We sell ready-to-fly model aircraft and want a small sport quadcopter for pilots who have outgrown toy drones.
A contract maker will build it under our label, and we supply the transmitter.

1. 250 class, so about 250 mm across the motor diagonal; 50,000 a year.
2. Flying mass below 250 g, the registration limit in several of our markets, with a 20 g camera taped under the nose.
3. With propellers on, it fits a tray 340 x 340 x 95 mm.
4. It runs on our existing pack: 7.4 V, 950 mAh, 50 g, 29 x 66 x 13 mm, with some batches up to 30 x 67 x 14 mm, and an XT30 plug rated at 15 A. The pack changes without tools. The socket bears a 25 N pull.
5. 12 minutes of flight on a charge without the camera, drawing 35 W at most on average.
6. Thrust at least twice the weight with the camera on, in full-throttle bursts of 20 seconds.
7. A landing puts 20 N on each side of the landing gear, spread along its length. Leave 20 mm under the belly for short grass. It must stand on a 20 degree slope.
8. Dry weather, 0 to 40 °C.
9. From below at dusk, the pilot must tell nose from tail.
10. The radio works at 2.4 GHz, and the body must not screen it.
11. Owners change propellers with the 1.5 mm hex key already in our kit. A damaged motor or its support must be replaceable without soldering.
12. Cost: 35 US dollars ex works, with the pack and without the transmitter.
13. The maker moulds toys and assembles simple electronics. It can't lay up composites, and assembly is by hand on plain bench fixtures.

The designer's answer:

**Twelve minutes from a fixed pack**

The pack holds 7.4 V x 0.95 Ah = 7.0 Wh, and I want to land with a fifth of it left. That gives me 5.6 Wh for 12 minutes, or 28 W. I plan for 205 g without the camera, so each rotor hovers at 0.5 N.

Propeller size decides the rest. With 127 mm propellers I estimate 26 W in hover, or 5.2 Wh. With 102 mm ones the power rises roughly with the inverse of the diameter, to 32 W and 6.5 Wh, which eats the reserve. With 152 mm ones the craft measures 329 mm, leaves 5 mm all round in the tray, and sweeps over the body's front shoulders, which lie 69 mm from the motor axis. So I take 127 mm, with about 75 mm of pitch.

At full thrust I want 1.5 N a rotor, which takes about 15 mN m at 12,300 rpm. A 3,100 rpm/V brushless outrunner gives 3.1 mN m an ampere, so it needs 5 A, and it can carry the propeller directly, without a reducer. It weighs 12 g and runs on two 2 x 5 mm ball bearings. The firmware holds it to 6 V. Four motors then want 4 x 5 A x 6 V = 120 W, or 16 A from the pack, while the plug is rated at 15 A. The flight board therefore limits the pack's current to 15 A, which leaves an estimated 2.7 times the bare weight, or 2.5 times with the camera.

**Keeping the arms out of the middle**

The motors stand on a 177 mm square. Arms aimed at the middle would meet the long sides of the speed controller, whose main part is 31 x 51 mm, and the 37 mm waist leaves no room beside it for their seats. I turn them to 36 degrees from the cross axis, so that their lines meet the centre line 24 mm ahead of and behind the middle. The tubes end clear of the board.

Arms moulded in one with the body would save joints. But a nylon tube of 9 mm with a 1.2 mm wall weighs 3.4 g over 85 mm, against 1.5 g for a laminate tube with a 0.5 mm wall, and one broken arm would scrap the shell. Separate tubes win, and they hide the wires.

Carbon tube would be about nine times stiffer than phenolic laminate. The price aim settles it: laminate is enough for the load. From the clamp's edge to the motor is 86 mm, so full thrust gives 1.5 x 86 = 129 N mm. At the peg hole, the weakest section near the root, that is about 6 MPa, and the motor rises about 0.4 mm. The cost shows in vibration. With 18 g at the tip the arm's first bending mode lies near 75 Hz, below the 120 Hz of hover, so the rotors pass through it at every start. Whether that disturbs the flight board's sensor is to be tested; if it does, the propellers need finer balancing or the arms carbon tube.

At its root each tube lies in two saddles of the frame, on a taper peg that sets its length and its turn. One clamp plate closes over all four. Thrust levers the tube about the inner saddle, so the arch above it must hold 1.5 x 94.5 / 4.1 = 35 N. Saddles and arches are bored 0.08 mm under the tube, and a 0.2 mm slit under each clamp screw lets it draw the arch down. I expect about 160 N of grip on fresh parts, but only about 40 N on loose, warm mouldings. That is my thinnest margin.

At the outer end a moulded mount joins tube and motor. Its socket is slit and closed by one upright screw, and a brass liner through the tube keeps that screw off the wires. One mould serves all four corners. Under each motor sits a lamp board behind a polycarbonate dome, green in front and red behind.

**Where the battery and a landing go**

A pack inside the body would add about 14 mm to a body 31 mm deep, and the canopy would have to open for every flight. I hang it underneath in a holder that it enters from behind. Foam pads press it against a 3 mm barb on a sprung tongue, which the owner pushes down. The bay is 30.2 mm wide at its floor.

Legs under the motors would be short, but each would put 10 N on an arm: 860 N mm, about 41 MPa and 2.5 mm of bend at every landing. Two skids under the body, 89 mm apart, spare the arms. Each hangs on one leaning strut, 6 mm outside and 4 mm inside. The skid sees 10 N at 44 mm ahead of its tee, which is 28 MPa in a 7 mm tube with a 0.5 mm wall. The strut sees about 39 MPa at its upper cross hole; with a 0.5 mm wall it would be 59. From the struts the load enters the holder, where a ribbed U round the bay ties left to right, and its top face and four spigots pass it to the frame. I estimate 43 MPa at the rear spigots if the screws give no help.

**Shapes for 50,000 a year**

At this number, moulds pay. Frame, clamp plate, holder, mounts and tees are PA6-GF30, for stiffness. The canopy is ABS, which is lighter and carries almost nothing. All of these pass 2.4 GHz. Body walls are 1.2 mm and drafted. The holder costs most in tooling, with five side cores and drilled strut seats. The propellers are plain PA6 and the skid caps TPE. Tubes are sawn, and all but the skids drilled. Propeller nuts are turned from 6061-T6, with a cross hole for the 1.5 mm key, and left-handed on the clockwise rotors, so that a slipping propeller tightens its nut.

Four speed controllers share one board, 4 mm above the frame's floor. Air enters by five floor slots, 77 mm² in all, and leaves by the canopy's grille. A camera taped under the nose can cover the slots, so it must sit ahead of them, or they must move. The flight board sits above on four soft dampers, joined only by slack thin wires. Each arm carries three phase wires and two lamp wires, all ending in plugs at the body. The power socket is soldered under the speed controller's tail, whose screws take the plug's pull.

**Building and opening it**

The speed controller goes into the frame before the arms. Each arm is finished on the bench, wires drawn through before their contacts enter the plugs, and laid on its peg. Then come the clamp plate, the holder from below, the flight board, the canopy, the legs and the propellers. Four long screws hold plate, frame and holder together. That saves four screws, but changing an arm also frees the holder. The owner removes the canopy, unplugs the flight board, undoes eight screws, lifts the plate, unplugs the motor and changes the arm complete with motor, mount and wires. Nothing is soldered.

**Against the brief**

- Class and volume: met, 250 mm diagonal, with tooling chosen for 50,000.
- Mass: met, 225 g with the camera.
- Tray: met, 304 x 304 x 83 mm.
- Pack: met for tool-free change, and for 67 mm of length and 14 mm of height. A 30 mm wide pack has only 0.2 mm of play, which moulding tolerance can use up, so the bay must be widened. The 25 N pull is to be tested.
- 12 minutes and 35 W: to be tested; hover is estimated at 26 W. A flight that really averages 35 W would empty the pack in 12 minutes, with no reserve.
- Thrust: to be tested, 2.5 times the weight expected. The motors won't bear full throttle for a whole pack, and 20 seconds at 40 °C isn't shown: each turns about 10 W into heat, so its winding temperature has to be worked out and measured. A motor that burns out drops the craft, so the flight board reckons the motors' heat from the pack's current, through repeated bursts and nearly full throttle too, and once it matches a 20 second burst from hover, lowers its current limit until they have cooled; how far and for how long is to be found by test.
- Landing load: tubes at about 40 MPa or less by calculation, without the notch at the strut's cross hole. That peak has to be set against the laminate's strength, and the strut thickened if it falls short; holder and spigots to be tested.
- Belly clearance: met, 26 mm.
- Slope: met by calculation. The caps touch down to 37 mm ahead of the middle, the camera moves the balance 5 mm forward, and the mass lies about 51 mm up, so it tips near 32 degrees.
- Weather: dry use suits the open motors, which have no seals. Clamp grip at 40 °C, after the nylon has crept, is to be tested, as are the speed controllers' heat there and the flight time of a pack at 0 °C.
- Nose from tail: met by colour; brightness to be tested.
- Radio: no screening shell; range to be tested.
- Service: met by changing a complete arm, with a small cross-head screwdriver besides the key.
- Cost: not costed; laminate tubes and one mould for all four mounts serve it. Parts, labour and tooling have to be added up against the 35 dollars before moulds are ordered.
- Maker: met, with no lay-up; the frame rests on a plain 2 mm plate while the arms go in.

The limit on motor heat is firmware, and I won't release the craft until tests have set it.

design.py (build123d, millimetres) builds the pieces and their assembly, and ends with product, the parts list, where each made piece names the folder of its shop programs. Its other words: bodies: what moves as one, the first standing still; joins: how the copies of a body hold; joints: a tree, each at 0 in the pose drawn; cables: drawn only; order: each copy with the way it comes from, and how far; show: about six seconds of the product at work; yearly: how many are made in a year; spec: the ratings, loads, sizes and flows of such a product; drives: what moves each axis; tools: tool points with their payload; balances: it walks, flies, swims or balances. Part 1 of 2:

FILE: design.py
"""Brushless sport quadcopter of the 250 class. The nose points to -y.
Heights of body, arm and motor pieces count from the plane of the arm tubes; in an arm's own frame the motor stands at the origin and +x runs toward the body."""
import functools
import math

from build123d import *


# Layout
MOTOR_SQUARE = 177
ARM_Z = 53
ARM_ANGLE = 36
ARM_RUN = MOTOR_SQUARE / 2 / math.cos(math.radians(ARM_ANGLE))
ARM_CROSSING = MOTOR_SQUARE / 2 * (1 - math.tan(math.radians(ARM_ANGLE)))
CORNERS = {"front left": (1, -1), "front right": (-1, -1), "rear right": (-1, 1), "rear left": (1, 1)}
BLADE_ANGLES = (60, 120, 60, 120)
WALL = 1.2
DRAFT = 1
PLAY = 0.1
SLIP = 0.15  # a tube in a moulded seat
END_PLAY = 0.25  # under a tube's end, so that its cross screw places it
GRIP = 0.03
LEAD_IN = 0.3

# Thread-forming screws for plastics, and the M2 socket screws (ISO 4762) of the motors
SCREW_D, SCREW_PILOT, SCREW_CLEAR, SCREW_HEAD_D, SCREW_HEAD_H = 1.7, 1.35, 1.9, 3.2, 1.4
STUB_SCREW, SHORT_SCREW, MEDIUM_SCREW, HOLDER_SCREW, LONG_SCREW, MOUNT_SCREW = 5, 6, 8, 10, 12, 14
BOSS_D = 4
M2_D, M2_CLEAR, M2_HEAD_D, M2_HEAD_H, M2_KEY = 2, 2.2, 3.8, 2, 1.5
MOTOR_SCREW, DOME_SCREW = 5, 6

ARM_D, STRUT_D, SKID_D = 9, 6, 7
TUBE_WALL, STRUT_WALL, TUBE_DEBURR = 0.5, 1, 0.15
ARM_LENGTH, ARM_END = 85, 11
ARM_START = ARM_RUN - ARM_END - ARM_LENGTH
PEG_AT, PEG_HOLE, PEG_H, PEG_TAPER = 19, 2, 1.2, 10  # a taper peg fills its hole without play
ARM_GRIP = 0.08  # by so much saddles and arches are tighter than the tube
CROSS_HOLE = 1.75
LINER_D, LINER_BORE, LINER_LENGTH, LINER_HOLE = 2.4, 1.8, 8.6, 2.45  # keeps the mount's screw off the wires in the arm

# Body: the seam, the slanted mouth, and the outline from nose to tail
SEAM_Z, UNDERSIDE_Z = -1, -6.5
FLOOR_Z = UNDERSIDE_Z + WALL
MOUTH_Y, MOUTH_Z, MOUTH_ANGLE = -71, -2.2, 49
SEAM_BEND_Y, CHIN_Y, CHIN_ANGLE = -56, -52, 9.5
NOSE_PLAN = [(7.5, -80), (18.2, SEAM_BEND_Y), (21.8, -54.6), (26.2, -56), (42, -34.2), (42, -32), (21.5, -1), (18.5, 17)]
WAIST_X, FAIRING_Y, TAIL_Y = 18.5, 22, 56
TAIL_PLAN = [(27.5, 37.5), (25.5, 61), (19, 63), (15, TAIL_Y)]
SNOUT_PLAN, HOOD_Z = [(9.8, TAIL_Y), (9.4, 63)], 2.4  # round the power socket
FRAME_DRAFT, FRAME_EDGE = 8, 2.5
# Skin of the canopy: y, height of the crown, then (x, z) from the cockpit out over the shoulder
ROOF = [
    (-82, -0.5, (2.5, -1), (4.5, -3), (7.5, -7.5), (13, -10), (22, -11), (31, -12)),
    (-77, 4.5, (3.2, 3.8), (5.3, 1.7), (9, -4.5), (14, -7.5), (23, -8.5), (32, -9.5)),
    (-71, 10, (4.5, 9.4), (7.2, 6.6), (11.6, -1), (16, -3.8), (24, -4.8), (33, -6)),
    (-63, 15.2, (5.5, 14), (9.5, 9.5), (14.3, 2), (19, 0.2), (26, 0), (35, -1.5)),
    (-56, 18.8, (6.5, 17), (11.5, 11.6), (16, 4.6), (21.5, 3.6), (28, 4.4), (38, 3.6)),
    (-50, 21, (7.6, 18.6), (12.8, 13), (16.8, 7.4), (24, 7), (32, 7.8), (42, 6)),
    (-43, 22.8, (8, 20.6), (13.5, 15), (17.8, 9.4), (28, 9.2), (36, 9), (46, 4)),
    (-36, 23.8, (8, 21.8), (13.8, 16.2), (18.3, 11), (30.5, 10.4), (38, 6.6), (47, -2)),
    (-25, 24.2, (8, 22.3), (13.6, 17.5), (17.5, 14), (23.5, 12.8), (32, 6.6), (41, -4)),
    (-12, 23.2, (7, 21.7), (11.8, 18.8), (15.5, 16.6), (19.5, 14.2), (26, 6.5), (32, -3)),
    (0, 21.3, (6, 20.4), (10.5, 18.3), (14, 15.8), (17.5, 12), (21.2, 5.5), (25.5, -2)),
    (17, 18.4, (5.5, 17.7), (10, 15.8), (13, 13.9), (16, 11.2), (18.7, 8), (23, 2)),
    (30, 15.9, (5, 15.2), (9.5, 13.6), (13, 11.8), (16, 10.2), (18.7, 8.6), (23, 5)),
    (42, 13, (5, 12.2), (9, 10.8), (13, 9), (16, 7.6), (18.7, 6), (23, 3)),
    (50, 10.2, (5, 9.4), (9, 7.8), (13, 5.8), (16, 4.2), (18.7, 2.6), (23, 0)),
    (58, 6, (5, 5.3), (9, 3.7), (13, 1.6), (16, 0.2), (18.7, -1), (23, -3)),
]
ROOF_STEP = 3.5
# Bevel along the front shoulder: its arch over the arm, and how it rises inward
SHOULDER_AT, BEVEL_RISE = 40, 0.7
SHOULDER_ARCH = [(-13, 1.8), (-6, 5.2), (0, 6.1), (7, 5.5), (13, 3.2), (20, -1.8)]
# Fairing over the rear arm: x, y where it leaves the seam, y and z of its crest, z at its back
FAIRING = [(7, 2.2, 36, 9.8, 3), (WAIST_X, FAIRING_Y, 39, 8, 1.5), (24, 31.5, 42, 6.7, 0.3), (29, 40.1, 46, 5, -1)]
FAIRING_BACK = 66
# Shallow gills and the open grille on each flank, seen from above; cooling air comes in through the floor and leaves by the grille
RELIEF, GILL_WIDTH = 0.3, 0.9
GILLS = [((15.5, -0.4), (17.3, 8.5)), ((16, -6.7), (18.2, 5)), ((17.2, -10.5), (19, 1)), ((23.6, -21), (24.6, -12)), ((25.5, -23.5), (26.4, -15))]
GRILLE = [[(13.4, 18.5), (12.2, 30.5), (15.9, 29), (16.8, 19)], [(12, 33), (11.3, 39), (14, 37.7), (15.5, 31.2)],
          [(11, 41.5), (9.8, 46.5), (12, 45.2), (13.6, 39.8)], [(9.4, 48.5), (8.8, 52), (10.6, 51.5), (11.6, 47.4)]]
SLATS, SLAT_PITCH, SLAT_WIDTH, SLATS_Y = 3, 2.8, 1.1, 24.2  # in the grille's first window
CHIN_NOTCH = (3, 1.6, 0.5)
INLETS, INLET_SIZE, INLET_PITCH, INLET_Y = 5, (9, 1.8), 3.6, -45

# Inside the body
CANOPY_POST = (17, 48)
POST_FOOT_Z, POST_CUP_D, POST_CUP_H = -3.5, 6, 1
SADDLES_AT, SADDLE_WIDTH = (15.5, 22.5), 11.4
HOLDER_BOSS, CLAMP_BOSS = (17.9, 28.5), (12.9, 42.2)
WELL_D, WELL_BOSS_D, WELL_Z, WELL_BOSS_Z = 4, 5.8, -2.7, -1.8
CLAMP_Z, CLAMP_EAR = 0.3, 2  # the plate seats on the bosses of the holder's screws
CLAMP_DRAW = 0.2  # the slit under each clamp screw, across which it draws its arch onto the tube
EAR_FLAT = 1.8  # from the screw of a rear ear to the flat that clears the canopy
CLAMP_TOP, EAR_TOP = CLAMP_Z + WALL, CLAMP_Z + CLAMP_EAR
RAIL_X, RAIL_WIDTH, LINK_Y, BAR_WIDTH, RIB_H = 16, 1.6, 49, 4, 2
RAIL_STOP_X = 16.7
PILOT_FLOOR_Z = UNDERSIDE_Z + 0.7
RIB = 1

# Boards
BOARD_T = 1
FLIGHT_SIZE, FLIGHT_HOLES, FLIGHT_Z = (30, 39), 20, 6.5
DAMPER_D, DAMPER_NECK, DAMPER_FLANGE, DAMPER_SQUEEZE = 4.6, 3.4, 1.2, 0.15
EYELET_D, EYELET_BORE, EYELET_FLANGE = 2.4, 1.8, (4.4, 0.3)
DAMPER_SEAT = DAMPER_FLANGE - DAMPER_SQUEEZE
# The four speed controllers share one board, whose tail carries the power socket and the status lamp
ESC_PLAN = [(15.7, -25.5), (15.7, 25.5), (7.2, 25.5), (7.2, 45), (14.3, 45), (14.3, 53.2), (7.2, 53.2), (7.2, 61.4)]
ESC_Z, ESC_CORNER = -1.3, 1
FLIGHT_TOP, ESC_TOP = FLIGHT_Z + BOARD_T, ESC_Z + BOARD_T
ESC_SCREWS = [(side * x, y) for x, y in ((13, 0), (9.4, 47.3)) for side in (1, -1)]
ESC_REST, TAIL_REST, REST_D = (14.2, 24), (6.3, 56.5), 1.6
MOTOR_SOCKET_AT, MOTOR_SOCKET_SIZE, MOTOR_PITCH = (8, 21), (12, 7.7, 2), 2  # Molex Pico-Lock 2.0, four poles
MOTOR_PLUG_SIZE, MOTOR_PLUG_OUT = (9, 7, 1.3), 1.8
SOCKET_SIZE, SOCKET_PITCH, SOCKET_ENDS = (4.2, 2.9), 1, 2  # JST SH: depth and height, pitch, width beyond its poles
PLUG_SIZE, PLUG_ENDS, PLUG_OUT = (5, 1.8), 0.8, 2
LAMP_SOCKET_AT, LINK_POLES, ESC_LINK_Y = (9.2, 18.7), 8, 37.5
AERIAL_PAD = (0, -18.2)
LAMP_BOARD_D, LAMP_PAD_X, LAMP_PADS_Y, SOLDER_RELIEF = 17.2, 5.2, (-1.4, 0.1), (3.3, 1.8)
LED_D, LED_FLANGE_D, LED_LEGS, LED_PITCH, LED_WIRE = 3, 3.8, 4, 2.5, 0.5
STATUS_X, STATUS_Y, STATUS_Z = -12, 53.5, ESC_TOP + LED_WIRE / 2

# Battery, its holder and its plugs
BATTERY_SIZE, BATTERY_EDGE = (29, 66, 13), 1.5  # 2S 950 mAh pack
BATTERY_PLAY, BATTERY_HEADROOM = 0.6, 1.5  # the bay takes packs up to 30 x 67 x 14.2
PAD_SIZE, PADS_Y, PAD_RECESS, PAD_TILT, PAD_SQUEEZE = (6, 20, 3), (-20, 18), 0.8, 3, 0.8  # the upper pads slope, so the pack meets no edge
HOLDER_FRONT, HOLDER_REAR, HOLDER_LIP, HOLDER_RIB_Y, HOLDER_EDGE = -37.2, 22.5, 1.2, -33.4, 1.8
BATTERY_Z = UNDERSIDE_Z - BATTERY_HEADROOM - BATTERY_SIZE[2]
BATTERY_FRONT = HOLDER_FRONT + WALL + PAD_SIZE[2] - PAD_SQUEEZE
BATTERY_REAR = BATTERY_FRONT + BATTERY_SIZE[1]
BAY_HALF, HOLDER_Z = BATTERY_SIZE[0] / 2 + BATTERY_PLAY, BATTERY_Z - WALL
FRONT_WINDOW_TOP, FRONT_POST = -14.5, 0.6
FINGER_R, FINGER_Z = 7, -18  # the walls are cut back, so that finger and thumb can take the pack
TIE_RIBS_Y, TIE_RIB, TIE_RIB_H, TIE_RIB_OUT, TIE_END = (8.4, 12.2), 2, 4.5, 1.9, 18
EAR_Z, EAR_BEAM_X, EAR_WIDTH, SPIGOT_D = UNDERSIDE_Z - 2.5, 17.1, 3.4, WELL_D - 3 * PLAY
TONGUE_WIDTH, TONGUE_TIP, TONGUE_TAB, BARB, BARB_RAMP = 14, 8, 11, 3, 6
TONGUE_ROOT = TIE_RIBS_Y[1] + TIE_RIB / 2
HOLDER_WINDOWS_Y, HOLDER_WINDOW = (-23, -3), (18, 14)
POWER_Y, XT30_SIZE, XT30_NOSE, XT30_GRIP, XT30_PITCH = 63, (10.2, 9, 5.2), (8.8, 5, 3.8), 7, 5  # XT30PW-M and XT30U-F
XT30_PINS, XT30_LEGS, XT30_FOOT = (1.8, 13.1, 1.9), (0.9, 3.1, 1), (13.4, 3, 1.6)  # pins and legs: size, place behind the mouth, hole
XT30_LEG_PITCH, PIN_LENGTH = 11, 2
BALANCE_SIZE, BALANCE_PITCH = (9.8, 7.5, 4.1), 2.5  # JST XH, three poles

# Landing gear; places on a strut count from the skid's axis
SKID_TRACK, SKID_Z, SKID_LENGTH = 89, 5.8, 78
STRUT_Y, STRUT_LEAN, STRUT_FOOT, STRUT_LENGTH = 16, 35, 4.75, 40.5
TEE_FLOOR, HOLDER_FLOOR = STRUT_FOOT - END_PLAY, STRUT_FOOT + STRUT_LENGTH + END_PLAY
SOCKET_D, TEE_D, TEE_LENGTH, TEE_MOUTH, HOLDER_MOUTH = 8.6, 9.6, 16, 14, 38
STRUT_SCREWS_AT, LUG_SEAT, LUG_END = (10.5, 41.2), 4.7, 7.4
SOCKET_POCKET_X, SOCKET_POCKET_Z, SOCKET_POCKET_D = 18, -10.5, 3
CAP_LENGTH, CAP_D, CAP_DEPTH, CAP_GRIP = 16, 2 * SKID_Z, 11, 0.4
CAP_COLLAR, CAP_GROOVE, CAP_BULB, CAP_NOSE_D = (10.4, 2.6), (9, 4), 10, 5.5

# Motor mount and lamp dome
CUP_D, CUP_BORE, CUP_H = 20.5, 18.2, 6
CUP_FLOOR = (0.6, 2)
SLEEVE_HALF, SLEEVE_EDGE, SLEEVE_START, SLEEVE_END, FLARE_END = 5.5, 3.2, 9.8, 22.5, 18
SLIT_WIDTH, SLIT_LENGTH, MOUNT_SCREW_AT, MOUNT_LUG_Z = 1, 7, 19.5, -8.5
WIRE_WAY_D = 7.6
FLARE_POCKET, FLARE_POCKET_D, FLARE_POCKET_H = (9, 6.3), 1.6, 3.4
DOME_WALL, DOME_H, DOME_EDGE, DOME_TAIL = 1.15, 4.2, 1.9, 12.5
DOME_BAND, DOME_STEP = 2, 0.3
LENS_D, LENS_ROOT_Z, LENS_Z = 8.4, -5.6, -8.5

# Motor, 1307 outrunner with four M2 holes on a 12 mm circle
MOTOR_HOLE_CIRCLE, BELL_D, BELL_BORE, BELL_Z, BELL_H = 12, 17.5, 16.1, 6.2, 8.8
BASE_Z, BASE_T, BASE_LEG = CUP_FLOOR[1], 2.6, 4.4
STATOR_D, STATOR_BORE, STATOR_Z, STATOR_H, TEETH = 13, 6, 7.2, 7, 9
TOOTH_WIDTH, COIL_FROM, COIL_TO, COIL_T = 1.3, 3.8, 5.7, 0.7
MAGNETS, MAGNET_WIDTH, AIR_GAP = 12, 3.1, 0.2
SHAFT_D, BEARING_D, BEARING_H, BEARINGS_Z = 2, 5, 2.5, (2.2, 11.9)
CLIP_GROOVE, CLIP_T, WASHER_T = 1.5, 0.4, 0.3  # DIN 6799
VENTS = 9
HUB_Z, HUB_D, HUB_H = 17.4, 8, 3.6
STUD_D, STUD_PITCH, STUD_OUT = 3, 0.5, 4.5  # M3
SEAT_KNURL = (18, 0.3)  # grooves and their size
NUT_D, NUT_H, NUT_SKIRT, NUT_TIP = 7.7, 9, 2, 1.5
NUT_THREAD, NUT_DRILL = 5.6, 6.4
TOMMY_D, TOMMY_Z = 1.8, 6.6  # takes the 1.5 mm hex key

# Blade of the 5 x 3 inch propeller: radius, width ahead of and behind the axis, height of leading and trailing edge over the hub's seat, camber
BLADE = [
    (0, 2.6, 2.6, 1.4, 1.4, 1.5),
    (4, 3.2, 3.2, 2.3, 0.9, 1.4),
    (7, 3.7, 3.4, 2.9, 0.7, 1.5),
    (10, 5.1, 5.3, 3.7, 0.2, 1.2),
    (19, 5.9, 6.4, 4.3, -0.5, 1),
    (30, 5.8, 6.4, 4.2, -0.2, 0.9),
    (42, 5.4, 5.6, 4, 0.9, 0.9),
    (54, 4.2, 4.3, 3.7, 1.9, 0.8),
    (61, 3, 2.8, 3.5, 2.5, 0.7),
    (63.5, 2.1, 1.8, 3.4, 2.7, 0.7),
]
BLADE_EDGE = 0.5  # a land in place of a feather edge
BLADE_SECTIONS = 26

SIGNS = list(CORNERS.values())
UP = (Align.CENTER, Align.CENTER, Align.MIN)
DOWN = (Align.CENTER, Align.CENTER, Align.MAX)


def slope(angle):
    return math.tan(math.radians(angle))


def four(x, y):
    return [(sx * x, sy * y) for sx, sy in SIGNS]


def flowing(knots, rows, at):
    """The row at one place of a curve that passes through all rows and never overshoots them."""
    k = min(max(sum(u <= at for u in knots) - 1, 0), len(knots) - 2)
    h, t = knots[k + 1] - knots[k], (at - knots[k]) / (knots[k + 1] - knots[k])
    out = []
    for column in zip(*rows):
        rates = [(b - a) / (v - u) for a, b, u, v in zip(column, column[1:], knots, knots[1:])]
        slopes = [rates[0], *(2 * p * q / (p + q) if p * q > 0 else 0 for p, q in zip(rates, rates[1:])), rates[-1]]
        out.append((1 - t) ** 2 * ((1 + 2 * t) * column[k] + t * h * slopes[k]) + t * t * ((3 - 2 * t) * column[k + 1] + (t - 1) * h * slopes[k + 1]))
    return out


def tapered(sketch, z0, z1, angle=DRAFT, full_at=None):
    """The sketch carried from z0 to z1, narrowing that way by the draft; it has its drawn size at z0, or at full_at."""
    way = math.copysign(1, z1 - z0)
    with BuildPart() as part:
        extrude(sketch.moved(Location((0, 0, z0))), abs(z1 - z0), dir=(0, 0, way))
        sides = [f for f in part.faces() if abs(f.normal_at().Z) < 0.5]
        draft(sides, Plane((0, 0, z0 if full_at is None else full_at), z_dir=(0, 0, way)), angle)
    return part.part


def post(d, z0, z1, angle=DRAFT):
    """A drafted boss or core pin from its root at z0 to its tip at z1, where it is d across."""
    way = math.copysign(1, z1 - z0)
    return Solid.make_cone(d / 2 + abs(z1 - z0) * slope(angle), d / 2, abs(z1 - z0), Plane((0, 0, z0), z_dir=(0, 0, way)))


def rib(length, width, z0, z1, at=(0, 0)):
    with BuildSketch() as outline:
        with Locations(at):
            Rectangle(length, width)
    return tapered(outline.sketch, z0, z1, DRAFT, z1)


def rod(d, start, end):
    run = Vector(end) - Vector(start)
    return Solid.make_cylinder(d / 2, run.length, Plane(start, z_dir=run))


def mouth(d, at, inward):
    """The lead-in of a bore."""
    return Solid.make_cone(d / 2 + 2 * LEAD_IN, d / 2 - LEAD_IN, 3 * LEAD_IN, Plane(Vector(at) - Vector(inward) * LEAD_IN, z_dir=inward))


def arm_root(sx, sy):
    """Where an arm's axis meets the centre line, with +x along the arm."""
    return Location((0, sy * ARM_CROSSING, 0), (0, 0, math.degrees(math.atan2(sy * slope(ARM_ANGLE), sx))))


def strut_plane(side):
    """On the skid's axis, with z up the strut and y toward the tail."""
    c, s = math.cos(math.radians(STRUT_LEAN)), math.sin(math.radians(STRUT_LEAN))
    return Plane((side * SKID_TRACK / 2, STRUT_Y, SKID_Z - ARM_Z), x_dir=(c, 0, side * s), z_dir=(-side * s, 0, c))


ARM_ROOTS = [arm_root(sx, sy) for sx, sy in SIGNS]


# ---- Body

def plan(half, inset=0):
    with BuildSketch() as outline:
        Polygon(*half, *((-x, y) for x, y in half[::-1]), align=None)
        if inset:
            offset(amount=-inset, kind=Kind.INTERSECTION)
    return outline.sketch


def roof_point(y, across):
    crown, *side = flowing([r[0] for r in ROOF], [[r[1], *(v for p in r[2:] for v in p)] for r in ROOF], y)
    half = list(zip(side[::2], side[1::2]))
    x, z = flowing(range(-len(half), len(half) + 1), [*((-x, z) for x, z in half[::-1]), (0, crown), *half], across)
    return Vector(x, y, z)


@functools.cache
def roof(inset):
    """All that lies under the canopy's skin, or so far inside it."""
    ys = [ROOF[0][0] + k * ROOF_STEP for k in range(round((ROOF[-1][0] - ROOF[0][0]) / ROOF_STEP) + 1)]
    grid = [[roof_point(y, k / 2) for k in range(-12, 13)] for y in ys]
    near = lambda items, k: (items[max(k - 1, 0)], items[min(k + 1, len(items) - 1)])
    sections = []
    for i, row in enumerate(grid):
        line = []
        for k, point in enumerate(row):
            (left, right), (ahead, behind) = near(row, k), near(grid, i)
            normal = (right - left).cross(behind[k] - ahead[k]).normalized()
            line.append(point - Vector(normal.X, 0, normal.Z) * (inset / (1 - normal.Y ** 2)))
        foot = [Vector(p.X, p.Y, -20) for p in (line[-1], line[0])]
        sections.append(Wire([Edge.make_spline(line, parameters=list(range(len(line)))), *Wire.make_polygon([line[-1], *foot, line[0]], close=False).edges()]))
    return Solid.make_loft(sections)


def fairing(inset):
    with BuildPart() as part:
        for x, front, crest, top, back in FAIRING:
            front, top, back = front + 2 * inset, top - 1.05 * inset, back - 1.15 * inset
            with BuildSketch(Plane.YZ.offset(x)):
                with BuildLine():
                    Bezier((front, SEAM_Z), (front + 0.3, 0.65 * top), (0.65 * front + 0.35 * crest, top), (crest, top))
                    Bezier((crest, top), (crest + 8, top), (FAIRING_BACK - 6, back + 2.5), (FAIRING_BACK, back))
                    Polyline((FAIRING_BACK, back), (FAIRING_BACK, SEAM_Z - 3), (front - 0.3, SEAM_Z - 3), (front, SEAM_Z))
                make_face()
        loft()
    return part.part


def bevel(inset):
    """What the bevel takes off the front left shoulder."""
    with BuildPart() as part:
        for inward in (-2, 9):
            arch = [(t, z + BEVEL_RISE * inward - 1.25 * inset) for t, z in SHOULDER_ARCH]
            with BuildSketch(Plane(ARM_ROOTS[0] * Plane.YZ.offset(SHOULDER_AT - inward).location)):
                with BuildLine():
                    Spline(*arch)
                    Polyline(arch[-1], (arch[-1][0], 20), (arch[0][0], 20), arch[0])
                make_face()
        loft(ruled=True)
    return part.part


@functools.cache
def canopy_body(inset):
    """The canopy as one solid, or the room so far inside it; both run on below the seam."""
    walls = lambda half: tapered(plan(half, inset), -8, 30, 2 * DRAFT, SEAM_Z)
    with BuildPart() as part:
        add(roof(inset))
        add(walls([*NOSE_PLAN, (WAIST_X, FAIRING_BACK)]), mode=Mode.INTERSECT)
        cutter, side = bevel(inset), fairing(inset)
        add([cutter, cutter.mirror(Plane.YZ)], mode=Mode.SUBTRACT)
        add([side, side.mirror(Plane.YZ)])
        add(walls([(50, -90), (50, 20), (TAIL_PLAN[0][0] + 1, TAIL_PLAN[0][1] - 11.5), *TAIL_PLAN[1:]]), mode=Mode.INTERSECT)
        add(tapered(plan([(SNOUT_PLAN[0][0], TAIL_Y - 4), *SNOUT_PLAN], inset), -8, HOOD_Z - inset, 2 * DRAFT, SEAM_Z))
    return part.part


def under_seam():
    """All that lies below the seam and ahead of the mouth."""
    with BuildPart() as part:
        with BuildSketch(Plane.YZ):
            Polygon((MOUTH_Y - 40, -40), (110, -40), (110, SEAM_Z), (SEAM_BEND_Y, SEAM_Z), (MOUTH_Y, MOUTH_Z), (MOUTH_Y - 40, MOUTH_Z + 40 * slope(MOUTH_ANGLE)), align=None)
        extrude(amount=90, both=True)
    return part.part


def arch(d, length, drop):
    """A notch along +x, round on top and open downward."""
    with BuildPart() as part:
        with BuildSketch(Plane.YZ):
            with BuildLine():
                ThreePointArc((d / 2, 0), (0, d / 2), (-d / 2, 0))
                Polyline((-d / 2, 0), (-d / 2 - 0.02 * drop, -drop), (d / 2 + 0.02 * drop, -drop), (d / 2, 0))
            make_face()
        extrude(amount=length)
    return part.part


def canopy_relief():
    """The shallow gills of both flanks."""
    with BuildSketch() as marks:
        for start, end in GILLS:
            SlotCenterPoint(((start[0] + end[0]) / 2, (start[1] + end[1]) / 2), end, GILL_WIDTH)
        mirror(about=Plane.YZ)
    with BuildPart() as part:
        extrude(marks.sketch, 25, dir=(0, 0, 1))
        add(roof(RELIEF), mode=Mode.SUBTRACT)
    return part.part


def canopy_grille():
    """The air's way out, through both flanks."""
    with BuildSketch() as windows:
        for corners in GRILLE:
            Polygon(*corners[::-1], align=None)
        with Locations((0, SLATS_Y)):
            with GridLocations(0, SLAT_PITCH, 1, SLATS):
                Rectangle(2 * WAIST_X, SLAT_WIDTH, mode=Mode.SUBTRACT)
        mirror(about=Plane.YZ)
    with BuildPart() as part:
        extrude(windows.sketch, 25, dir=(0, 0, 1))
    return part.part


def canopy_posts():
    """Four screw posts, cored on past their threads up to the skin."""
    with BuildPart() as cores:
        with Locations(*four(*CANOPY_POST)):
            add(Solid.make_cone(SCREW_PILOT / 2, SCREW_PILOT / 2 - 0.15, 12, Plane.XY.offset(POST_FOOT_Z + SHORT_SCREW)))
        add(canopy_body(WALL), mode=Mode.INTERSECT)
    with BuildPart() as part:
        with Locations(*four(*CANOPY_POST)):
            add(post(BOSS_D - 0.4, 20, POST_FOOT_Z))
        add(canopy_body(WALL / 2), mode=Mode.INTERSECT)
        with Locations(*four(*CANOPY_POST)):
            add(post(BOSS_D - 0.4, 20, POST_FOOT_Z) & Solid.make_box(10, 10, 5, Plane((-5, -5, POST_FOOT_Z))))
            add(rod(SCREW_PILOT, (0, 0, POST_FOOT_Z), (0, 0, POST_FOOT_Z + SHORT_SCREW)), mode=Mode.SUBTRACT)
        add(cores.part, mode=Mode.SUBTRACT)
    return part.part


def canopy_notches():
    """Room for the four arms and the status lamp."""
    arms = [arch(ARM_D + 3 * PLAY, 25, 3).moved(root * Location((25, 0, 0))) for root in ARM_ROOTS]
    return [*arms, arch(LED_D + 2 * PLAY, TAIL_Y + 2 - STATUS_Y, 3).moved(Location((STATUS_X, STATUS_Y, STATUS_Z), (0, 0, 90)))]


def make_canopy():
    with BuildPart() as canopy:
        add(canopy_body(0))
        add(under_seam(), mode=Mode.SUBTRACT)
        add(canopy_relief(), mode=Mode.SUBTRACT)
        add(canopy_grille(), mode=Mode.SUBTRACT)
        add(canopy_body(WALL), mode=Mode.SUBTRACT)
        add(canopy_notches(), mode=Mode.SUBTRACT)
        add(canopy_posts())
    return canopy.part


def mouth_plane(inset):
    return Plane((0, MOUTH_Y, MOUTH_Z), z_dir=(0, slope(MOUTH_ANGLE), 1)).offset(inset)


@functools.cache
def frame_body(inset):
    """The lower shell as one solid, or the room so far inside it; both run on above the seam."""
    with BuildPart() as part:
        add(tapered(plan([*NOSE_PLAN, (WAIST_X, FAIRING_Y), *TAIL_PLAN, *SNOUT_PLAN], inset), SEAM_Z + 1, UNDERSIDE_Z + inset, FRAME_DRAFT, SEAM_Z))
        fillet(part.faces().sort_by(Axis.Z)[0].edges(), FRAME_EDGE - inset)
        split(bisect_by=Plane((0, CHIN_Y, UNDERSIDE_Z), z_dir=(0, slope(CHIN_ANGLE), 1)).offset(inset))
        split(bisect_by=mouth_plane(inset))
    return part.part


def chin():
    """The plate that closes the canopy's mouth."""
    with BuildPart() as part:
        add(tapered(plan([NOSE_PLAN[0], NOSE_PLAN[1]], WALL + 2 * PLAY), MOUTH_Z - 0.6, 12, 2 * DRAFT, SEAM_Z))
        split(bisect_by=mouth_plane(0))
        split(bisect_by=mouth_plane(WALL), keep=Keep.BOTTOM)
        add(roof(WALL).moved(Location((0, 0, -3 * PLAY))), mode=Mode.INTERSECT)
    return part.part


def pad_seat(y):
    """On the face that an upper battery pad sticks to; it rises toward the tail."""
    return Location((0, y, UNDERSIDE_Z + PAD_RECESS), (PAD_TILT, 0, 0))


def pad_pocket(y, grow=0):
    """The pocket of an upper battery pad, or the hump that it makes in the floor."""
    with BuildPart() as part:
        add(rib(PAD_SIZE[0] + 0.6 + 2 * grow, PAD_SIZE[1] + 0.6 + 2 * grow, UNDERSIDE_Z + (WALL / 2 if grow else -1), ESC_Z, (0, y)))
        split(bisect_by=Plane(pad_seat(y)).offset(grow), keep=Keep.BOTTOM)
    return part.part


def frame_recesses():
    """The underside's wells for the heads of the canopy screws and for the holder's spigots, the pockets of the battery pads, and the notch in the chin."""
    heads = [post(SCREW_HEAD_D + 0.4, UNDERSIDE_Z - 1, POST_FOOT_Z - WALL).moved(Location(at)) for at in four(*CANOPY_POST)]
    spigots = [post(WELL_D, UNDERSIDE_Z - 1, WELL_Z).moved(Location(at)) for at in four(*HOLDER_BOSS)]
    edge = UNDERSIDE_Z + (CHIN_Y - MOUTH_Y) * slope(CHIN_ANGLE)
    notch = rib(*CHIN_NOTCH[:2], UNDERSIDE_Z, edge + CHIN_NOTCH[2], (0, MOUTH_Y + CHIN_NOTCH[1] / 2))
    return [*heads, *spigots, *map(pad_pocket, PADS_Y), notch]


def frame_notches():
    """Room for the four arms, the power socket and the status lamp."""
    arms = [rod(ARM_D + 2 * PLAY, (SADDLES_AT[1] + 2, 0, 0), (50, 0, 0)).moved(root) for root in ARM_ROOTS]
    power = rib(XT30_SIZE[0] + 3 * PLAY, 2 * XT30_SIZE[1] + 4 * PLAY, 0, UNDERSIDE_Z - 1, (0, POWER_Y))
    return [*arms, power, rod(LED_D + 2 * PLAY, (STATUS_X, STATUS_Y, STATUS_Z), (STATUS_X, TAIL_Y + 2, STATUS_Z))]


def peg():
    tip, root = PEG_H - ARM_D / 2, FLOOR_Z - WALL / 2
    return post(PEG_HOLE - 2 * (PEG_H - TUBE_WALL / 2) * slope(PEG_TAPER), root, tip, PEG_TAPER).moved(Location((PEG_AT, 0, 0)))


def make_frame():
    root = FLOOR_Z - WALL / 2
    with BuildPart() as well_bosses:
        with Locations(*four(*HOLDER_BOSS)):
            add(post(WELL_BOSS_D, root, WELL_BOSS_Z))
        add(frame_body(WALL / 3), mode=Mode.INTERSECT)
    with BuildPart() as frame:
        add(frame_body(0))
        add(under_seam(), mode=Mode.INTERSECT)
        add(frame_body(WALL), mode=Mode.SUBTRACT)
        add(chin())
        # saddles and pegs of the arms
        with Locations(*ARM_ROOTS):
            add([rib(WALL, SADDLE_WIDTH, root, 0, (along, 0)) for along in SADDLES_AT])
            add(rib(SADDLES_AT[1] - SADDLES_AT[0], PEG_HOLE + 0.9, root, -ARM_D / 2 + 0.4, (PEG_AT, 0)))
            add(rod(ARM_D - ARM_GRIP, (ARM_START - 1, 0, 0), (SADDLES_AT[1] + 2, 0, 0)), mode=Mode.SUBTRACT)
            add(peg())
        # bosses that the clamp plate seats on, lower ones for the clamp screws, and stops that take a driver's push off its bars
        with Locations(*four(*HOLDER_BOSS)):
            add(post(BOSS_D, root, CLAMP_Z))
        with Locations(*four(*CLAMP_BOSS)):
            add(post(BOSS_D, root, CLAMP_Z - CLAMP_DRAW))
        with Locations(*four(RAIL_STOP_X, FLIGHT_HOLES / 2)):
            add(rib(RIB + 0.1, BAR_WIDTH - 1, root, CLAMP_Z))
        add(well_bosses.part)
        with Locations(*four(*HOLDER_BOSS)):
            add(rod(SCREW_CLEAR, (0, 0, UNDERSIDE_Z), (0, 0, CLAMP_Z)), mode=Mode.SUBTRACT)
        with Locations(*four(*CLAMP_BOSS)):
            add(rod(SCREW_PILOT, (0, 0, FLOOR_Z), (0, 0, CLAMP_Z)), mode=Mode.SUBTRACT)
        # cups that centre the canopy's posts
        with Locations(*four(*CANOPY_POST)):
            add(post(POST_CUP_D, root, POST_FOOT_Z + POST_CUP_H))
            add(post(BOSS_D - 0.2, POST_FOOT_Z + POST_CUP_H, POST_FOOT_Z, 10), mode=Mode.SUBTRACT)
            add(rod(SCREW_CLEAR, (0, 0, UNDERSIDE_Z), (0, 0, 0)), mode=Mode.SUBTRACT)
        # bosses and rests that hold the speed controller off the floor
        with Locations(*ESC_SCREWS):
            add(post(BOSS_D, root, ESC_Z))
            add(rod(SCREW_PILOT, (0, 0, PILOT_FLOOR_Z), (0, 0, ESC_Z)), mode=Mode.SUBTRACT)
        with Locations(*four(*ESC_REST), TAIL_REST, (-TAIL_REST[0], TAIL_REST[1])):
            add(post(REST_D, root, ESC_Z))
        add([pad_pocket(y, RIB) for y in PADS_Y])
        add([*frame_recesses(), *frame_notches()], mode=Mode.SUBTRACT)
        # air inlets
        with BuildSketch(Plane.XY.offset(UNDERSIDE_Z)):
            with Locations((0, INLET_Y)):
                with GridLocations(INLET_PITCH, 0, INLETS, 1):
                    SlotOverall(*INLET_SIZE, rotation=90)
        extrude(amount=WALL, mode=Mode.SUBTRACT)
    return frame.part


def clamp_outline():
    centre = (SADDLES_AT[0] + SADDLES_AT[1]) / 2
    with BuildSketch() as outline:
        with Locations(*(root * Location((centre, 0)) for root in ARM_ROOTS)):
            RectangleRounded(SADDLES_AT[1] - SADDLES_AT[0] + 2, ARM_D + 2 * WALL + 1, 0.4)
        with Locations(*four(*HOLDER_BOSS), *four(*CLAMP_BOSS)):
            Circle(BOSS_D / 2 + 0.4)
        with Locations((RAIL_X, 0), (-RAIL_X, 0)):
            Rectangle(RAIL_WIDTH, 2 * HOLDER_BOSS[1])
        with Locations((0, FLIGHT_HOLES / 2), (0, -FLIGHT_HOLES / 2)):
            Rectangle(2 * RAIL_X, BAR_WIDTH + 1)
        for side in (1, -1):
            end = (side * (CLAMP_BOSS[0] - 5), -LINK_Y)
            SlotCenterPoint(((end[0] + side * CLAMP_BOSS[0]) / 2, -(LINK_Y + CLAMP_BOSS[1]) / 2), end, BAR_WIDTH - 0.4)
        with Locations((0, -LINK_Y)):
            Rectangle(2 * (CLAMP_BOSS[0] - 5), BAR_WIDTH)
    return outline.sketch


def clamp_bores(length=40):
    return [rod(ARM_D - ARM_GRIP, (ARM_START - 1, 0, 0), (length, 0, 0)).moved(root) for root in ARM_ROOTS]


def clamp_ear(boss):
    """The thick pad under a screw's head, which runs on into the arch over the rear left arm."""
    along, across, _ = Plane(arm_root(1, 1)).to_local_coords(Vector(boss))
    with BuildSketch() as outline:
        SlotCenterPoint((along, across - math.copysign(1.5, across)), (along, across), BOSS_D + 0.4)
    return tapered(outline.sketch, CLAMP_TOP, EAR_TOP).moved(arm_root(1, 1))


def ear_flats():
    """What is taken off the two rear ears, along the canopy's fairings."""
    lean = math.degrees(math.atan2(TAIL_PLAN[0][0] - WAIST_X, TAIL_PLAN[0][1] - FAIRING_Y))
    flat = rib(WALL, BOSS_D, EAR_TOP + 1, CLAMP_Z, (EAR_FLAT + WALL / 2, 0)).moved(Location(HOLDER_BOSS, -lean))
    return [flat, flat.mirror(Plane.YZ)]


def make_clamp_plate():
    centre, half = (SADDLES_AT[0] + SADDLES_AT[1]) / 2, (SADDLES_AT[1] - SADDLES_AT[0]) / 2 + 0.8
    with BuildPart() as hump:
        add(rod(ARM_D + 2 * WALL, (centre - half - 1, 0, 0), (centre + half + 1, 0, 0)))
        add(rib(2 * half - 0.3, 20, CLAMP_Z, ARM_D, (centre, 0)), mode=Mode.INTERSECT)
    with BuildPart() as ears:
        add([clamp_ear(HOLDER_BOSS), clamp_ear(CLAMP_BOSS)])
        mirror(about=Plane.YZ)
        mirror(about=Plane.XZ)
    with BuildPart() as plate:
        extrude(clamp_outline().moved(Location((0, 0, CLAMP_Z))), WALL, dir=(0, 0, 1))
        with Locations(*ARM_ROOTS):
            add(hump.part)
        add(ears.part)
        add([*clamp_bores(), *ear_flats()], mode=Mode.SUBTRACT)
        with Locations((RAIL_X, 0), (-RAIL_X, 0)):
            add(rib(RIB, 2 * HOLDER_BOSS[1] - BOSS_D - 1, CLAMP_TOP, CLAMP_TOP + RIB_H))
        with Locations((0, FLIGHT_HOLES / 2), (0, -FLIGHT_HOLES / 2)):
            add(rib(2 * RAIL_X, RIB, CLAMP_TOP, CLAMP_TOP + RIB_H))
        with GridLocations(FLIGHT_HOLES, FLIGHT_HOLES, 2, 2):
            add(post(BOSS_D, CLAMP_TOP, FLIGHT_Z - DAMPER_SEAT))
            add(rod(SCREW_PILOT, (0, 0, 0), (0, 0, FLIGHT_Z)), mode=Mode.SUBTRACT)
        with Locations(*four(*HOLDER_BOSS), *four(*CLAMP_BOSS)):
            add(rod(SCREW_CLEAR, (0, 0, 0), (0, 0, EAR_TOP)), mode=Mode.SUBTRACT)
    return plate.part


# ---- Battery holder and landing gear

def strut_socket(start, end, screw_at):
    """A sleeve along z with the lugs of its cross screw."""
    with BuildPart() as part:
        add(rod(SOCKET_D, (0, 0, start), (0, 0, end)))
        with Locations(Plane((0, 0, screw_at), z_dir=(0, 1, 0))):
            add([post(BOSS_D - 0.2, 0, -LUG_SEAT), post(BOSS_D - 0.2, 0, LUG_END)])
    return part.part


def strut_bore(mouth_at, floor_at, play):
    way = math.copysign(1, floor_at - mouth_at)
    return rod(STRUT_D + play, (0, 0, mouth_at - way), (0, 0, floor_at)).fuse(mouth(STRUT_D + play, (0, 0, mouth_at), (0, 0, way)))


def cross_holes(screw_at):
    return [rod(SCREW_CLEAR, (0, -LUG_SEAT - 1, screw_at), (0, 0, screw_at)), rod(SCREW_PILOT, (0, 0, screw_at), (0, LUG_END + 1, screw_at))]


def holder_bay():
    """The battery's room, open to the top and to the rear."""
    flare = (UNDERSIDE_Z + 1 - BATTERY_Z) * slope(DRAFT)
    with BuildPart() as part:
        with BuildSketch(Plane.XZ.offset(-BATTERY_SIZE[1])) as section:
            Polygon((-BAY_HALF, BATTERY_Z), (BAY_HALF, BATTERY_Z), (BAY_HALF + flare, UNDERSIDE_Z + 1), (-BAY_HALF - flare, UNDERSIDE_Z + 1), align=None)
            fillet(section.vertices().group_by(Axis.Y)[0], WALL / 2)
        extrude(amount=2 * BATTERY_SIZE[1])
        split(bisect_by=front_wall())
    return part.part


def front_wall():
    """The inner face of the holder's front wall, looking into the bay."""
    return Plane((0, HOLDER_FRONT + WALL, (UNDERSIDE_Z + FRONT_WINDOW_TOP) / 2), x_dir=(0, 0, 1), z_dir=(0, 1, slope(DRAFT)))


def front_window():
    """The pack shows through the front wall, between the lip and the wall's padded half."""
    low = BATTERY_Z + HOLDER_LIP
    with BuildPart() as part:
        with BuildSketch(Plane.XZ.offset(-HOLDER_FRONT - 2 * WALL)):
            with Locations((0, (low + FRONT_WINDOW_TOP) / 2)):
                RectangleRounded(2 * (BAY_HALF - FRONT_POST), FRONT_WINDOW_TOP - low, 1)
        extrude(amount=20)
    return part.part


def holder_seat():
    """A strut's seat, which is drilled and so ends in a point."""
    r = (STRUT_D + PLAY) / 2
    return strut_bore(HOLDER_MOUTH, HOLDER_FLOOR, PLAY).fuse(Solid.make_cone(r, 0, r / slope(59), Plane.XY.offset(HOLDER_FLOOR)))


def holder_pockets():
    """The roots of both strut sockets are cored out from above."""
    return [post(SOCKET_POCKET_D, UNDERSIDE_Z + 1, SOCKET_POCKET_Z).moved(Location((side * SOCKET_POCKET_X, STRUT_Y))) for side in (1, -1)]


def holder_tie():
    """A U round the bay, which carries a landing from one strut socket to the other: thick cheeks, and two deep ribs under the floor."""
    out, low, front = BAY_HALF + WALL + TIE_RIB_OUT, HOLDER_Z - TIE_RIB_H, TIE_RIBS_Y[0] - TIE_RIB / 2
    with BuildPart() as part:
        add(rib(2 * out, TIE_END - front, UNDERSIDE_Z, low, (0, (TIE_END + front) / 2)))
        chamfer(part.edges().filter_by(Axis.Y).group_by(Axis.Z)[0], TIE_RIB_H - 1)
        for start, end in ((TIE_RIBS_Y[0] + TIE_RIB / 2, TIE_RIBS_Y[1] - TIE_RIB / 2), (TONGUE_ROOT, TIE_END + 1)):
            add(rib(3 * out, end - start, low, HOLDER_Z, (0, (start + end) / 2)), mode=Mode.SUBTRACT)
    return part.part


def tongue():
    """The sprung latch: a tapered leaf, a square barb with a ramp behind it, and a tab to press."""
    end = BATTERY_REAR + TONGUE_TAB
    with BuildPart() as part:
        with BuildSketch(Plane.XY.offset(HOLDER_Z)) as leaf:
            add(plan([(TONGUE_WIDTH / 2, TONGUE_ROOT), (TONGUE_TIP / 2, BATTERY_REAR), (TONGUE_TIP / 2, end)]))
            fillet(leaf.vertices().group_by(Axis.Y)[-1], 1)
        extrude(amount=WALL)
        with BuildSketch(Plane.YZ):
            with Locations((BATTERY_REAR, BATTERY_Z)):
                Polygon((0, 0), (WALL + BARB_RAMP, 0), (WALL, BARB), (0, BARB), align=None)
            with Locations((end - WALL, BATTERY_Z)):
                Polygon((-WALL, 0), (0, 0), (0, WALL), (-WALL / 2, WALL), align=None)
        extrude(amount=TONGUE_TIP / 2 - PLAY, both=True)
        add(barb_core(), mode=Mode.SUBTRACT)
    return part.part


def barb_core():
    """The barb is hollow underneath."""
    with BuildPart() as part:
        with BuildSketch(Plane.YZ):
            with Locations((BATTERY_REAR + WALL, HOLDER_Z)):
                Polygon((0, 0), (BARB_RAMP - 0.6, 0), (0, BARB - 0.3), align=None)
        extrude(amount=TONGUE_TIP / 2 - WALL, both=True)
    return part.part


def make_battery_holder():
    half, rear = BAY_HALF + WALL, HOLDER_BOSS[1] + BOSS_D / 2
    with BuildPart() as holder:
        add(rib(2 * half, rear - HOLDER_FRONT, UNDERSIDE_Z, HOLDER_Z, (0, (rear + HOLDER_FRONT) / 2)))
        fillet(holder.edges().filter_by(Axis.Y).group_by(Axis.Z)[0], HOLDER_EDGE)
        add(rib(2 * half + 3, WALL, UNDERSIDE_Z, HOLDER_Z + HOLDER_EDGE, (0, HOLDER_RIB_Y)))
        # finger room at the rear
        with BuildSketch(Plane.YZ):
            with Locations((HOLDER_REAR + FINGER_R, FINGER_Z)):
                Circle(FINGER_R)
                Polygon((-FINGER_R, 0), (-FINGER_R - 0.1, -FINGER_R), (FINGER_R, -FINGER_R), (FINGER_R, FINGER_R), (0, FINGER_R), align=None)
        extrude(amount=2 * half, both=True, mode=Mode.SUBTRACT)
        # ears; the rear ones run forward into the strut sockets
        with Locations(*four(*HOLDER_BOSS)):
            add(post(BOSS_D, UNDERSIDE_Z, EAR_Z))
        for side in (1, -1):
            add(rib(2 * WALL, EAR_WIDTH, UNDERSIDE_Z, EAR_Z, (side * (half + 0.5), -HOLDER_BOSS[1])))
            add(rib(EAR_WIDTH, HOLDER_BOSS[1] - STRUT_Y, UNDERSIDE_Z, EAR_Z, (side * EAR_BEAM_X, (HOLDER_BOSS[1] + STRUT_Y) / 2)))
        # strut sockets, and the tie between them
        with Locations(strut_plane(1), strut_plane(-1)):
            add(strut_socket(HOLDER_MOUTH, HOLDER_MOUTH + 17, STRUT_SCREWS_AT[1]))
        add(holder_tie())
        split(bisect_by=Plane.XY.offset(UNDERSIDE_Z), keep=Keep.BOTTOM)
        add([holder_bay(), front_window()], mode=Mode.SUBTRACT)
        with Locations(strut_plane(1), strut_plane(-1)):
            add([holder_seat(), *cross_holes(STRUT_SCREWS_AT[1])], mode=Mode.SUBTRACT)
        add(holder_pockets(), mode=Mode.SUBTRACT)
        with Locations(*four(*HOLDER_BOSS)):
            add(post(SPIGOT_D, UNDERSIDE_Z, WELL_Z - PLAY))
            add(rod(SCREW_PILOT, (0, 0, 0), (0, 0, EAR_Z)), mode=Mode.SUBTRACT)
        # windows, and the tongue in its gap
        with BuildSketch(Plane.XY.offset(HOLDER_Z)):
            with Locations(*((0, y) for y in HOLDER_WINDOWS_Y)):
                RectangleRounded(*HOLDER_WINDOW, 3)
            with Locations((0, TONGUE_ROOT + PLAY)):
                RectangleRounded(TONGUE_WIDTH + 2 * WALL, 2 * FINGER_R, WALL / 2, align=(Align.CENTER, Align.MIN))
        extrude(amount=WALL, mode=Mode.SUBTRACT)
        add(tongue())
    return holder.part


def make_tee():
    with BuildPart() as tee:
        with Locations(Plane.XZ):
            add([post(TEE_D, 0, way * TEE_LENGTH / 2) for way in (1, -1)])
        add(strut_socket(0, TEE_MOUTH, STRUT_SCREWS_AT[0]))
        with Locations(Plane.XZ):
            add([post(SKID_D + SLIP, way * TEE_LENGTH, 0, DRAFT / 2) for way in (1, -1)], mode=Mode.SUBTRACT)
        add([mouth(SKID_D + SLIP + PLAY, (0, way * TEE_LENGTH / 2, 0), (0, -way, 0)) for way in (1, -1)], mode=Mode.SUBTRACT)
        add([strut_bore(TEE_MOUTH, TEE_FLOOR, SLIP), *cross_holes(STRUT_SCREWS_AT[0])], mode=Mode.SUBTRACT)
    return tee.part


def tube(d, length, wall=TUBE_WALL):
    with BuildPart() as part:
        with BuildSketch(Plane.YZ):
            Circle(d / 2)
            Circle(d / 2 - wall, mode=Mode.SUBTRACT)
        extrude(amount=length)
    return part.part


def make_arm_tube():
    with BuildPart() as arm:
        add(tube(ARM_D, ARM_LENGTH))
        chamfer(arm.edges().filter_by(GeomType.CIRCLE).filter_by(lambda e: e.radius < ARM_D / 2 - PLAY), TUBE_DEBURR)
        with Locations((MOUNT_SCREW_AT - ARM_END, 0, 0)):
            Cylinder(LINER_HOLE / 2, 2 * ARM_D, mode=Mode.SUBTRACT)
        with Locations((ARM_LENGTH + ARM_START - PEG_AT, 0, 0)):
            Cylinder(PEG_HOLE / 2, ARM_D, align=DOWN, mode=Mode.SUBTRACT)
    return arm.part


def make_screw_liner():
    with BuildPart() as liner:
        add(ring(LINER_D, LINER_BORE, -LINER_LENGTH / 2, LINER_LENGTH))
    return liner.part


def make_strut():
    with BuildPart() as strut:
        add(tube(STRUT_D, STRUT_LENGTH, STRUT_WALL))
        add([rod(CROSS_HOLE, (at - STRUT_FOOT, -STRUT_D, 0), (at - STRUT_FOOT, STRUT_D, 0)) for at in STRUT_SCREWS_AT], mode=Mode.SUBTRACT)
    return strut.part


def make_skid():
    with BuildPart() as skid:
        add(tube(SKID_D, SKID_LENGTH))
    return skid.part


def cap_bore():
    r = (SKID_D - CAP_GRIP) / 2
    with BuildPart() as part:
        with BuildSketch(Plane.XZ):
            Polygon((0, 0), (r + 0.5, 0), (r, 0.8), (r, CAP_DEPTH), (r - 1, CAP_DEPTH), (1, CAP_LENGTH - 2.2), (0, CAP_LENGTH - 2.2), align=None)
        revolve(axis=Axis.Z)
    return part.part


def make_skid_cap():
    (collar_d, collar_end), (groove_d, groove_end) = CAP_COLLAR, CAP_GROOVE
    with BuildPart() as cap:
        with BuildSketch(Plane.XZ) as profile:
            Polygon((0, 0), (collar_d / 2, 0), (collar_d / 2, collar_end), (groove_d / 2, collar_end), (groove_d / 2, groove_end), (CAP_D / 2, groove_end + 1),
                    (CAP_D / 2, CAP_BULB), (CAP_NOSE_D / 2, CAP_LENGTH), (0, CAP_LENGTH), align=None)
            fillet(profile.vertices().filter_by(lambda v: v.X > 1 and v.Y > groove_end), 1.8)
            fillet(profile.vertices().filter_by(lambda v: v.X == collar_d / 2), 0.6)
        revolve(axis=Axis.Z)
        add(cap_bore(), mode=Mode.SUBTRACT)
    return cap.part


# ---- Motor mount, lamp and propeller

def motor_holes():
    return [(MOTOR_HOLE_CIRCLE / 2 * math.cos(a), MOTOR_HOLE_CIRCLE / 2 * math.sin(a)) for a in map(math.radians, (45, 225, 135, 315))]


def flare_start(radius):
    """Where the flank of the mount and of the dome leaves the cup, as a tangent."""
    angle = math.atan2(SLEEVE_HALF, FLARE_END) + math.acos(CUP_D / 2 / math.hypot(FLARE_END, SLEEVE_HALF))
    return radius * math.cos(angle), radius * math.sin(angle)

def mount_core():
    """The tube's bore with its slit, and the way for the wires behind it."""
    with BuildPart() as part:
        add(rod(ARM_D + SLIP, (ARM_END - END_PLAY, 0, 0), (SLEEVE_END + 1, 0, 0)))
        add(mouth(ARM_D + SLIP, (SLEEVE_END, 0, 0), (-1, 0, 0)))
        add(rod(WIRE_WAY_D, (CUP_BORE / 2 - 1.4, 0, 0), (ARM_END, 0, 0)))
        with BuildSketch(Plane.XZ):
            with Locations((SLEEVE_END, 0)):
                SlotOverall(2 * SLIT_LENGTH, SLIT_WIDTH)
        extrude(amount=SLEEVE_HALF + 2, both=True)
    return part.part


def mount_pockets():
    """The flare is cored out from below on both sides."""
    return [post(FLARE_POCKET_D, -1, FLARE_POCKET_H).moved(Location((FLARE_POCKET[0], side * FLARE_POCKET[1]))) for side in (1, -1)]


def make_motor_mount():
    x, y = flare_start(CUP_D / 2 - 0.3)
    with BuildSketch() as flare:
        Polygon((x, -y), (FLARE_END, -SLEEVE_HALF), (SLEEVE_END, -SLEEVE_HALF), (SLEEVE_END, SLEEVE_HALF), (FLARE_END, SLEEVE_HALF), (x, y), align=None)
        fillet(flare.vertices().filter_by(lambda v: v.X == FLARE_END), 8)
    with BuildSketch() as keel:
        with Locations(((SLEEVE_START + SLEEVE_END) / 2, 0)):
            Rectangle(SLEEVE_END - SLEEVE_START, 2 * SLEEVE_HALF)
    with BuildPart() as mount:
        for outline, height in ((flare.sketch, SLEEVE_HALF), (keel.sketch, -SLEEVE_HALF)):
            add(tapered(outline, 0, height))
            fillet(mount.edges().filter_by(lambda e: abs(e.center().Z - height) < 0.01 and abs(e.center().Y) > 1), SLEEVE_EDGE)
        add(post(CUP_D - 2 * CUP_H * slope(DRAFT), 0, CUP_H))
        with Locations((MOUNT_SCREW_AT, 0)):
            add([post(BOSS_D + 0.4, 0, SLEEVE_HALF + PLAY), post(BOSS_D + 0.4, 0, MOUNT_LUG_Z)])
            add([rod(SCREW_CLEAR, (0, 0, 0), (0, 0, CUP_H + 1)), rod(SCREW_PILOT, (0, 0, 0), (0, 0, MOUNT_LUG_Z))], mode=Mode.SUBTRACT)
        fillet(mount.edges().filter_by(GeomType.CIRCLE).filter_by(lambda e: abs(e.center().Z - MOUNT_LUG_Z) < 0.01 and e.radius > 1), 0.8)
        add([post(CUP_BORE - 0.2, CUP_H, CUP_FLOOR[1]), post(CUP_BORE - 0.6, 0, CUP_FLOOR[0], 10), mount_core(), *mount_pockets()], mode=Mode.SUBTRACT)
        with BuildSketch():
            Circle(BEARING_D / 2)
            with Locations(*motor_holes()):
                Circle(M2_CLEAR / 2)
            with Locations((LAMP_PAD_X, -sum(LAMP_PADS_Y) / 2)):
                SlotOverall(*SOLDER_RELIEF, rotation=90)
        extrude(amount=CUP_FLOOR[1], mode=Mode.SUBTRACT)
    return mount.part


def dome_outline(inset):
    radius, tail = CUP_D / 2 - inset, DOME_TAIL - inset
    x, y = flare_start(radius)
    tail_y = y - (tail - x) * x / y
    with BuildSketch() as outline:
        with BuildLine():
            ThreePointArc((x, y), (-radius, 0), (x, -y))
            Polyline((x, -y), (tail, -tail_y), (tail, tail_y), (x, y))
        make_face()
    return outline.sketch


def dome_body(inset):
    """The dome as one solid, with a band round its rim, or the room so far inside it."""
    with BuildPart() as part:
        add(tapered(dome_outline(max(inset, DOME_STEP)), 0, inset - DOME_H, 4))
        fillet(part.faces().sort_by(Axis.Z)[0].edges().sort_by(Axis.X)[:-1], DOME_EDGE - inset / 2)
        add(tapered(dome_outline(inset), 0, inset - DOME_BAND, 4))
        with BuildSketch(Plane.XZ) as profile:
            Polygon((0, LENS_Z + inset), (LENS_D / 2 - 0.5 - inset, LENS_Z + inset), (LENS_D / 2 - 0.8 * inset, LENS_ROOT_Z + 0.8 * inset), (CUP_D / 2 - 1.8 - inset, inset + 0.3 - DOME_H), (0, inset + 0.3 - DOME_H), align=None)
            fillet(profile.vertices().group_by(Axis.Y)[0].sort_by(Axis.X)[-1], 2.4 - inset)
        revolve(axis=Axis.Z)
    return part.part


def dome_wells():
    """The wells for the heads of the dome's two screws."""
    return [post(M2_HEAD_D + 0.4, LENS_Z, CUP_FLOOR[0] - BOARD_T - DOME_WALL).moved(Location(at)) for at in motor_holes()[2:]]


def dome_notch():
    """Where the dome's tail straddles the mount's sleeve."""
    return rib(10, 2 * (SLEEVE_HALF + SLIP), 1, LENS_ROOT_Z, (SLEEVE_START - 2 * PLAY + 5, 0))


def make_lamp_dome():
    seat = CUP_FLOOR[0] - BOARD_T
    with BuildSketch() as bosses:
        with Locations(Rotation(0, 0, 135), Rotation(0, 0, 315)):
            with Locations((MOTOR_HOLE_CIRCLE / 2 + 4, 0)):
                SlotCenterToCenter(8, M2_HEAD_D + 0.4 + 2 * DOME_WALL)
    with BuildPart() as room:
        add(dome_body(DOME_WALL))
        for boss in bosses.faces():
            add(tapered(boss, LENS_Z, seat, DRAFT, seat), mode=Mode.SUBTRACT)
    with BuildPart() as dome:
        add(dome_body(0))
        add([room.part, *dome_wells()], mode=Mode.SUBTRACT)
        with Locations(*motor_holes()[2:]):
            Cylinder(M2_CLEAR / 2, 2 * DOME_H, mode=Mode.SUBTRACT)
        add(dome_notch(), mode=Mode.SUBTRACT)
    return dome.part


def blade_rows():
    return [flowing([r[0] for r in BLADE], BLADE, BLADE[-1][0] * k / BLADE_SECTIONS) for k in range(BLADE_SECTIONS + 1)]


def make_propeller_cw():
    with BuildPart() as blade:
        for radius, ahead, behind, lead, trail, camber in blade_rows():
            back = [(-ahead + u * (ahead + behind), lead + u * (trail - lead) + BLADE_EDGE / 2 + camber * bulge) for u, bulge in ((0, 0), (0.1, 0.62), (0.33, 1), (0.66, 0.68), (1, 0))]
            with BuildSketch(Plane.YZ.offset(radius)):
                with BuildLine():
                    add(Edge.make_spline(back, parameters=[0, 0.15, 0.38, 0.68, 1]))
                    Polyline(back[-1], (behind, trail - BLADE_EDGE / 2), (-ahead, lead - BLADE_EDGE / 2), back[0])
                make_face()
        loft()
        split(bisect_by=Plane.YZ.offset(1))
    with BuildPart() as propeller:
        Cylinder(HUB_D / 2, HUB_H, align=UP)
        with PolarLocations(0, 2):
            add(blade.part)
        Cylinder((STUD_D + PLAY) / 2, HUB_H, align=UP, mode=Mode.SUBTRACT)
    return propeller.part


def make_propeller_ccw():
    with BuildPart() as propeller:
        add(make_propeller_cw())
        mirror(about=Plane.XZ, mode=Mode.REPLACE)
    return propeller.part


def nut_ogive():
    """The flank's radius, and the point (r, z) where it runs into the round tip."""
    run, inward = NUT_H - NUT_TIP - NUT_SKIRT, NUT_D / 2 - NUT_TIP
    between = (run ** 2 + inward ** 2) / (2 * inward)
    return between + NUT_TIP, (NUT_TIP * (between - inward) / between, NUT_H - NUT_TIP + NUT_TIP * run / between)


def make_bullet_nut():
    flank, blend = nut_ogive()
    core = (STUD_D - STUD_PITCH) / 2
    with BuildPart() as nut:
        with BuildSketch(Plane.XZ):
            with BuildLine():
                Polyline((0, NUT_H), (0, NUT_DRILL + core / slope(59)), (core, NUT_DRILL), (core, NUT_THREAD), (STUD_D / 2, NUT_THREAD), (STUD_D / 2, LEAD_IN), (STUD_D / 2 + LEAD_IN, 0), (NUT_D / 2, 0), (NUT_D / 2, NUT_SKIRT))
                RadiusArc((NUT_D / 2, NUT_SKIRT), blend, -flank)
                RadiusArc(blend, (0, NUT_H), -NUT_TIP)
            make_face()
        revolve(axis=Axis.Z)
        add(rod(TOMMY_D, (-NUT_D, 0, TOMMY_Z), (NUT_D, 0, TOMMY_Z)), mode=Mode.SUBTRACT)
    return nut.part


# ---- The bought motor

def ring(outer, inner, z, height):
    with BuildPart() as part:
        with BuildSketch(Plane.XY.offset(z)):
            Circle(outer / 2)
            Circle(inner / 2, mode=Mode.SUBTRACT)
        extrude(amount=height)
    return part.part


def make_motor_base():
    with BuildPart() as base:
        with BuildSketch(Plane.XY.offset(BASE_Z)):
            Rectangle(BELL_D, BASE_LEG, rotation=45)
            Rectangle(BELL_D, BASE_LEG, rotation=-45)
            Circle(BELL_D / 2 - 0.2, mode=Mode.INTERSECT)
            Circle(STATOR_BORE / 2 + 0.6)
            with Locations(*motor_holes()):
                Circle(M2_D / 2, mode=Mode.SUBTRACT)
        extrude(amount=BASE_T)
        add(ring(BELL_D, BELL_BORE, BASE_Z + 1.6, BELL_Z - BASE_Z - 2))
        with Locations((BELL_D / 2, 0, BASE_Z)):
            Box(4, 5, BELL_Z, align=UP, mode=Mode.SUBTRACT)
        add(rod(STATOR_BORE, (0, 0, BASE_Z), (0, 0, BEARINGS_Z[1] + BEARING_H)))
        add([rod(BEARING_D - 1, (0, 0, 0), (0, 0, HUB_Z)), rod(BEARING_D, (0, 0, 0), (0, 0, BEARINGS_Z[0] + BEARING_H)), rod(BEARING_D, (0, 0, BEARINGS_Z[1]), (0, 0, HUB_Z))], mode=Mode.SUBTRACT)
    return base.part
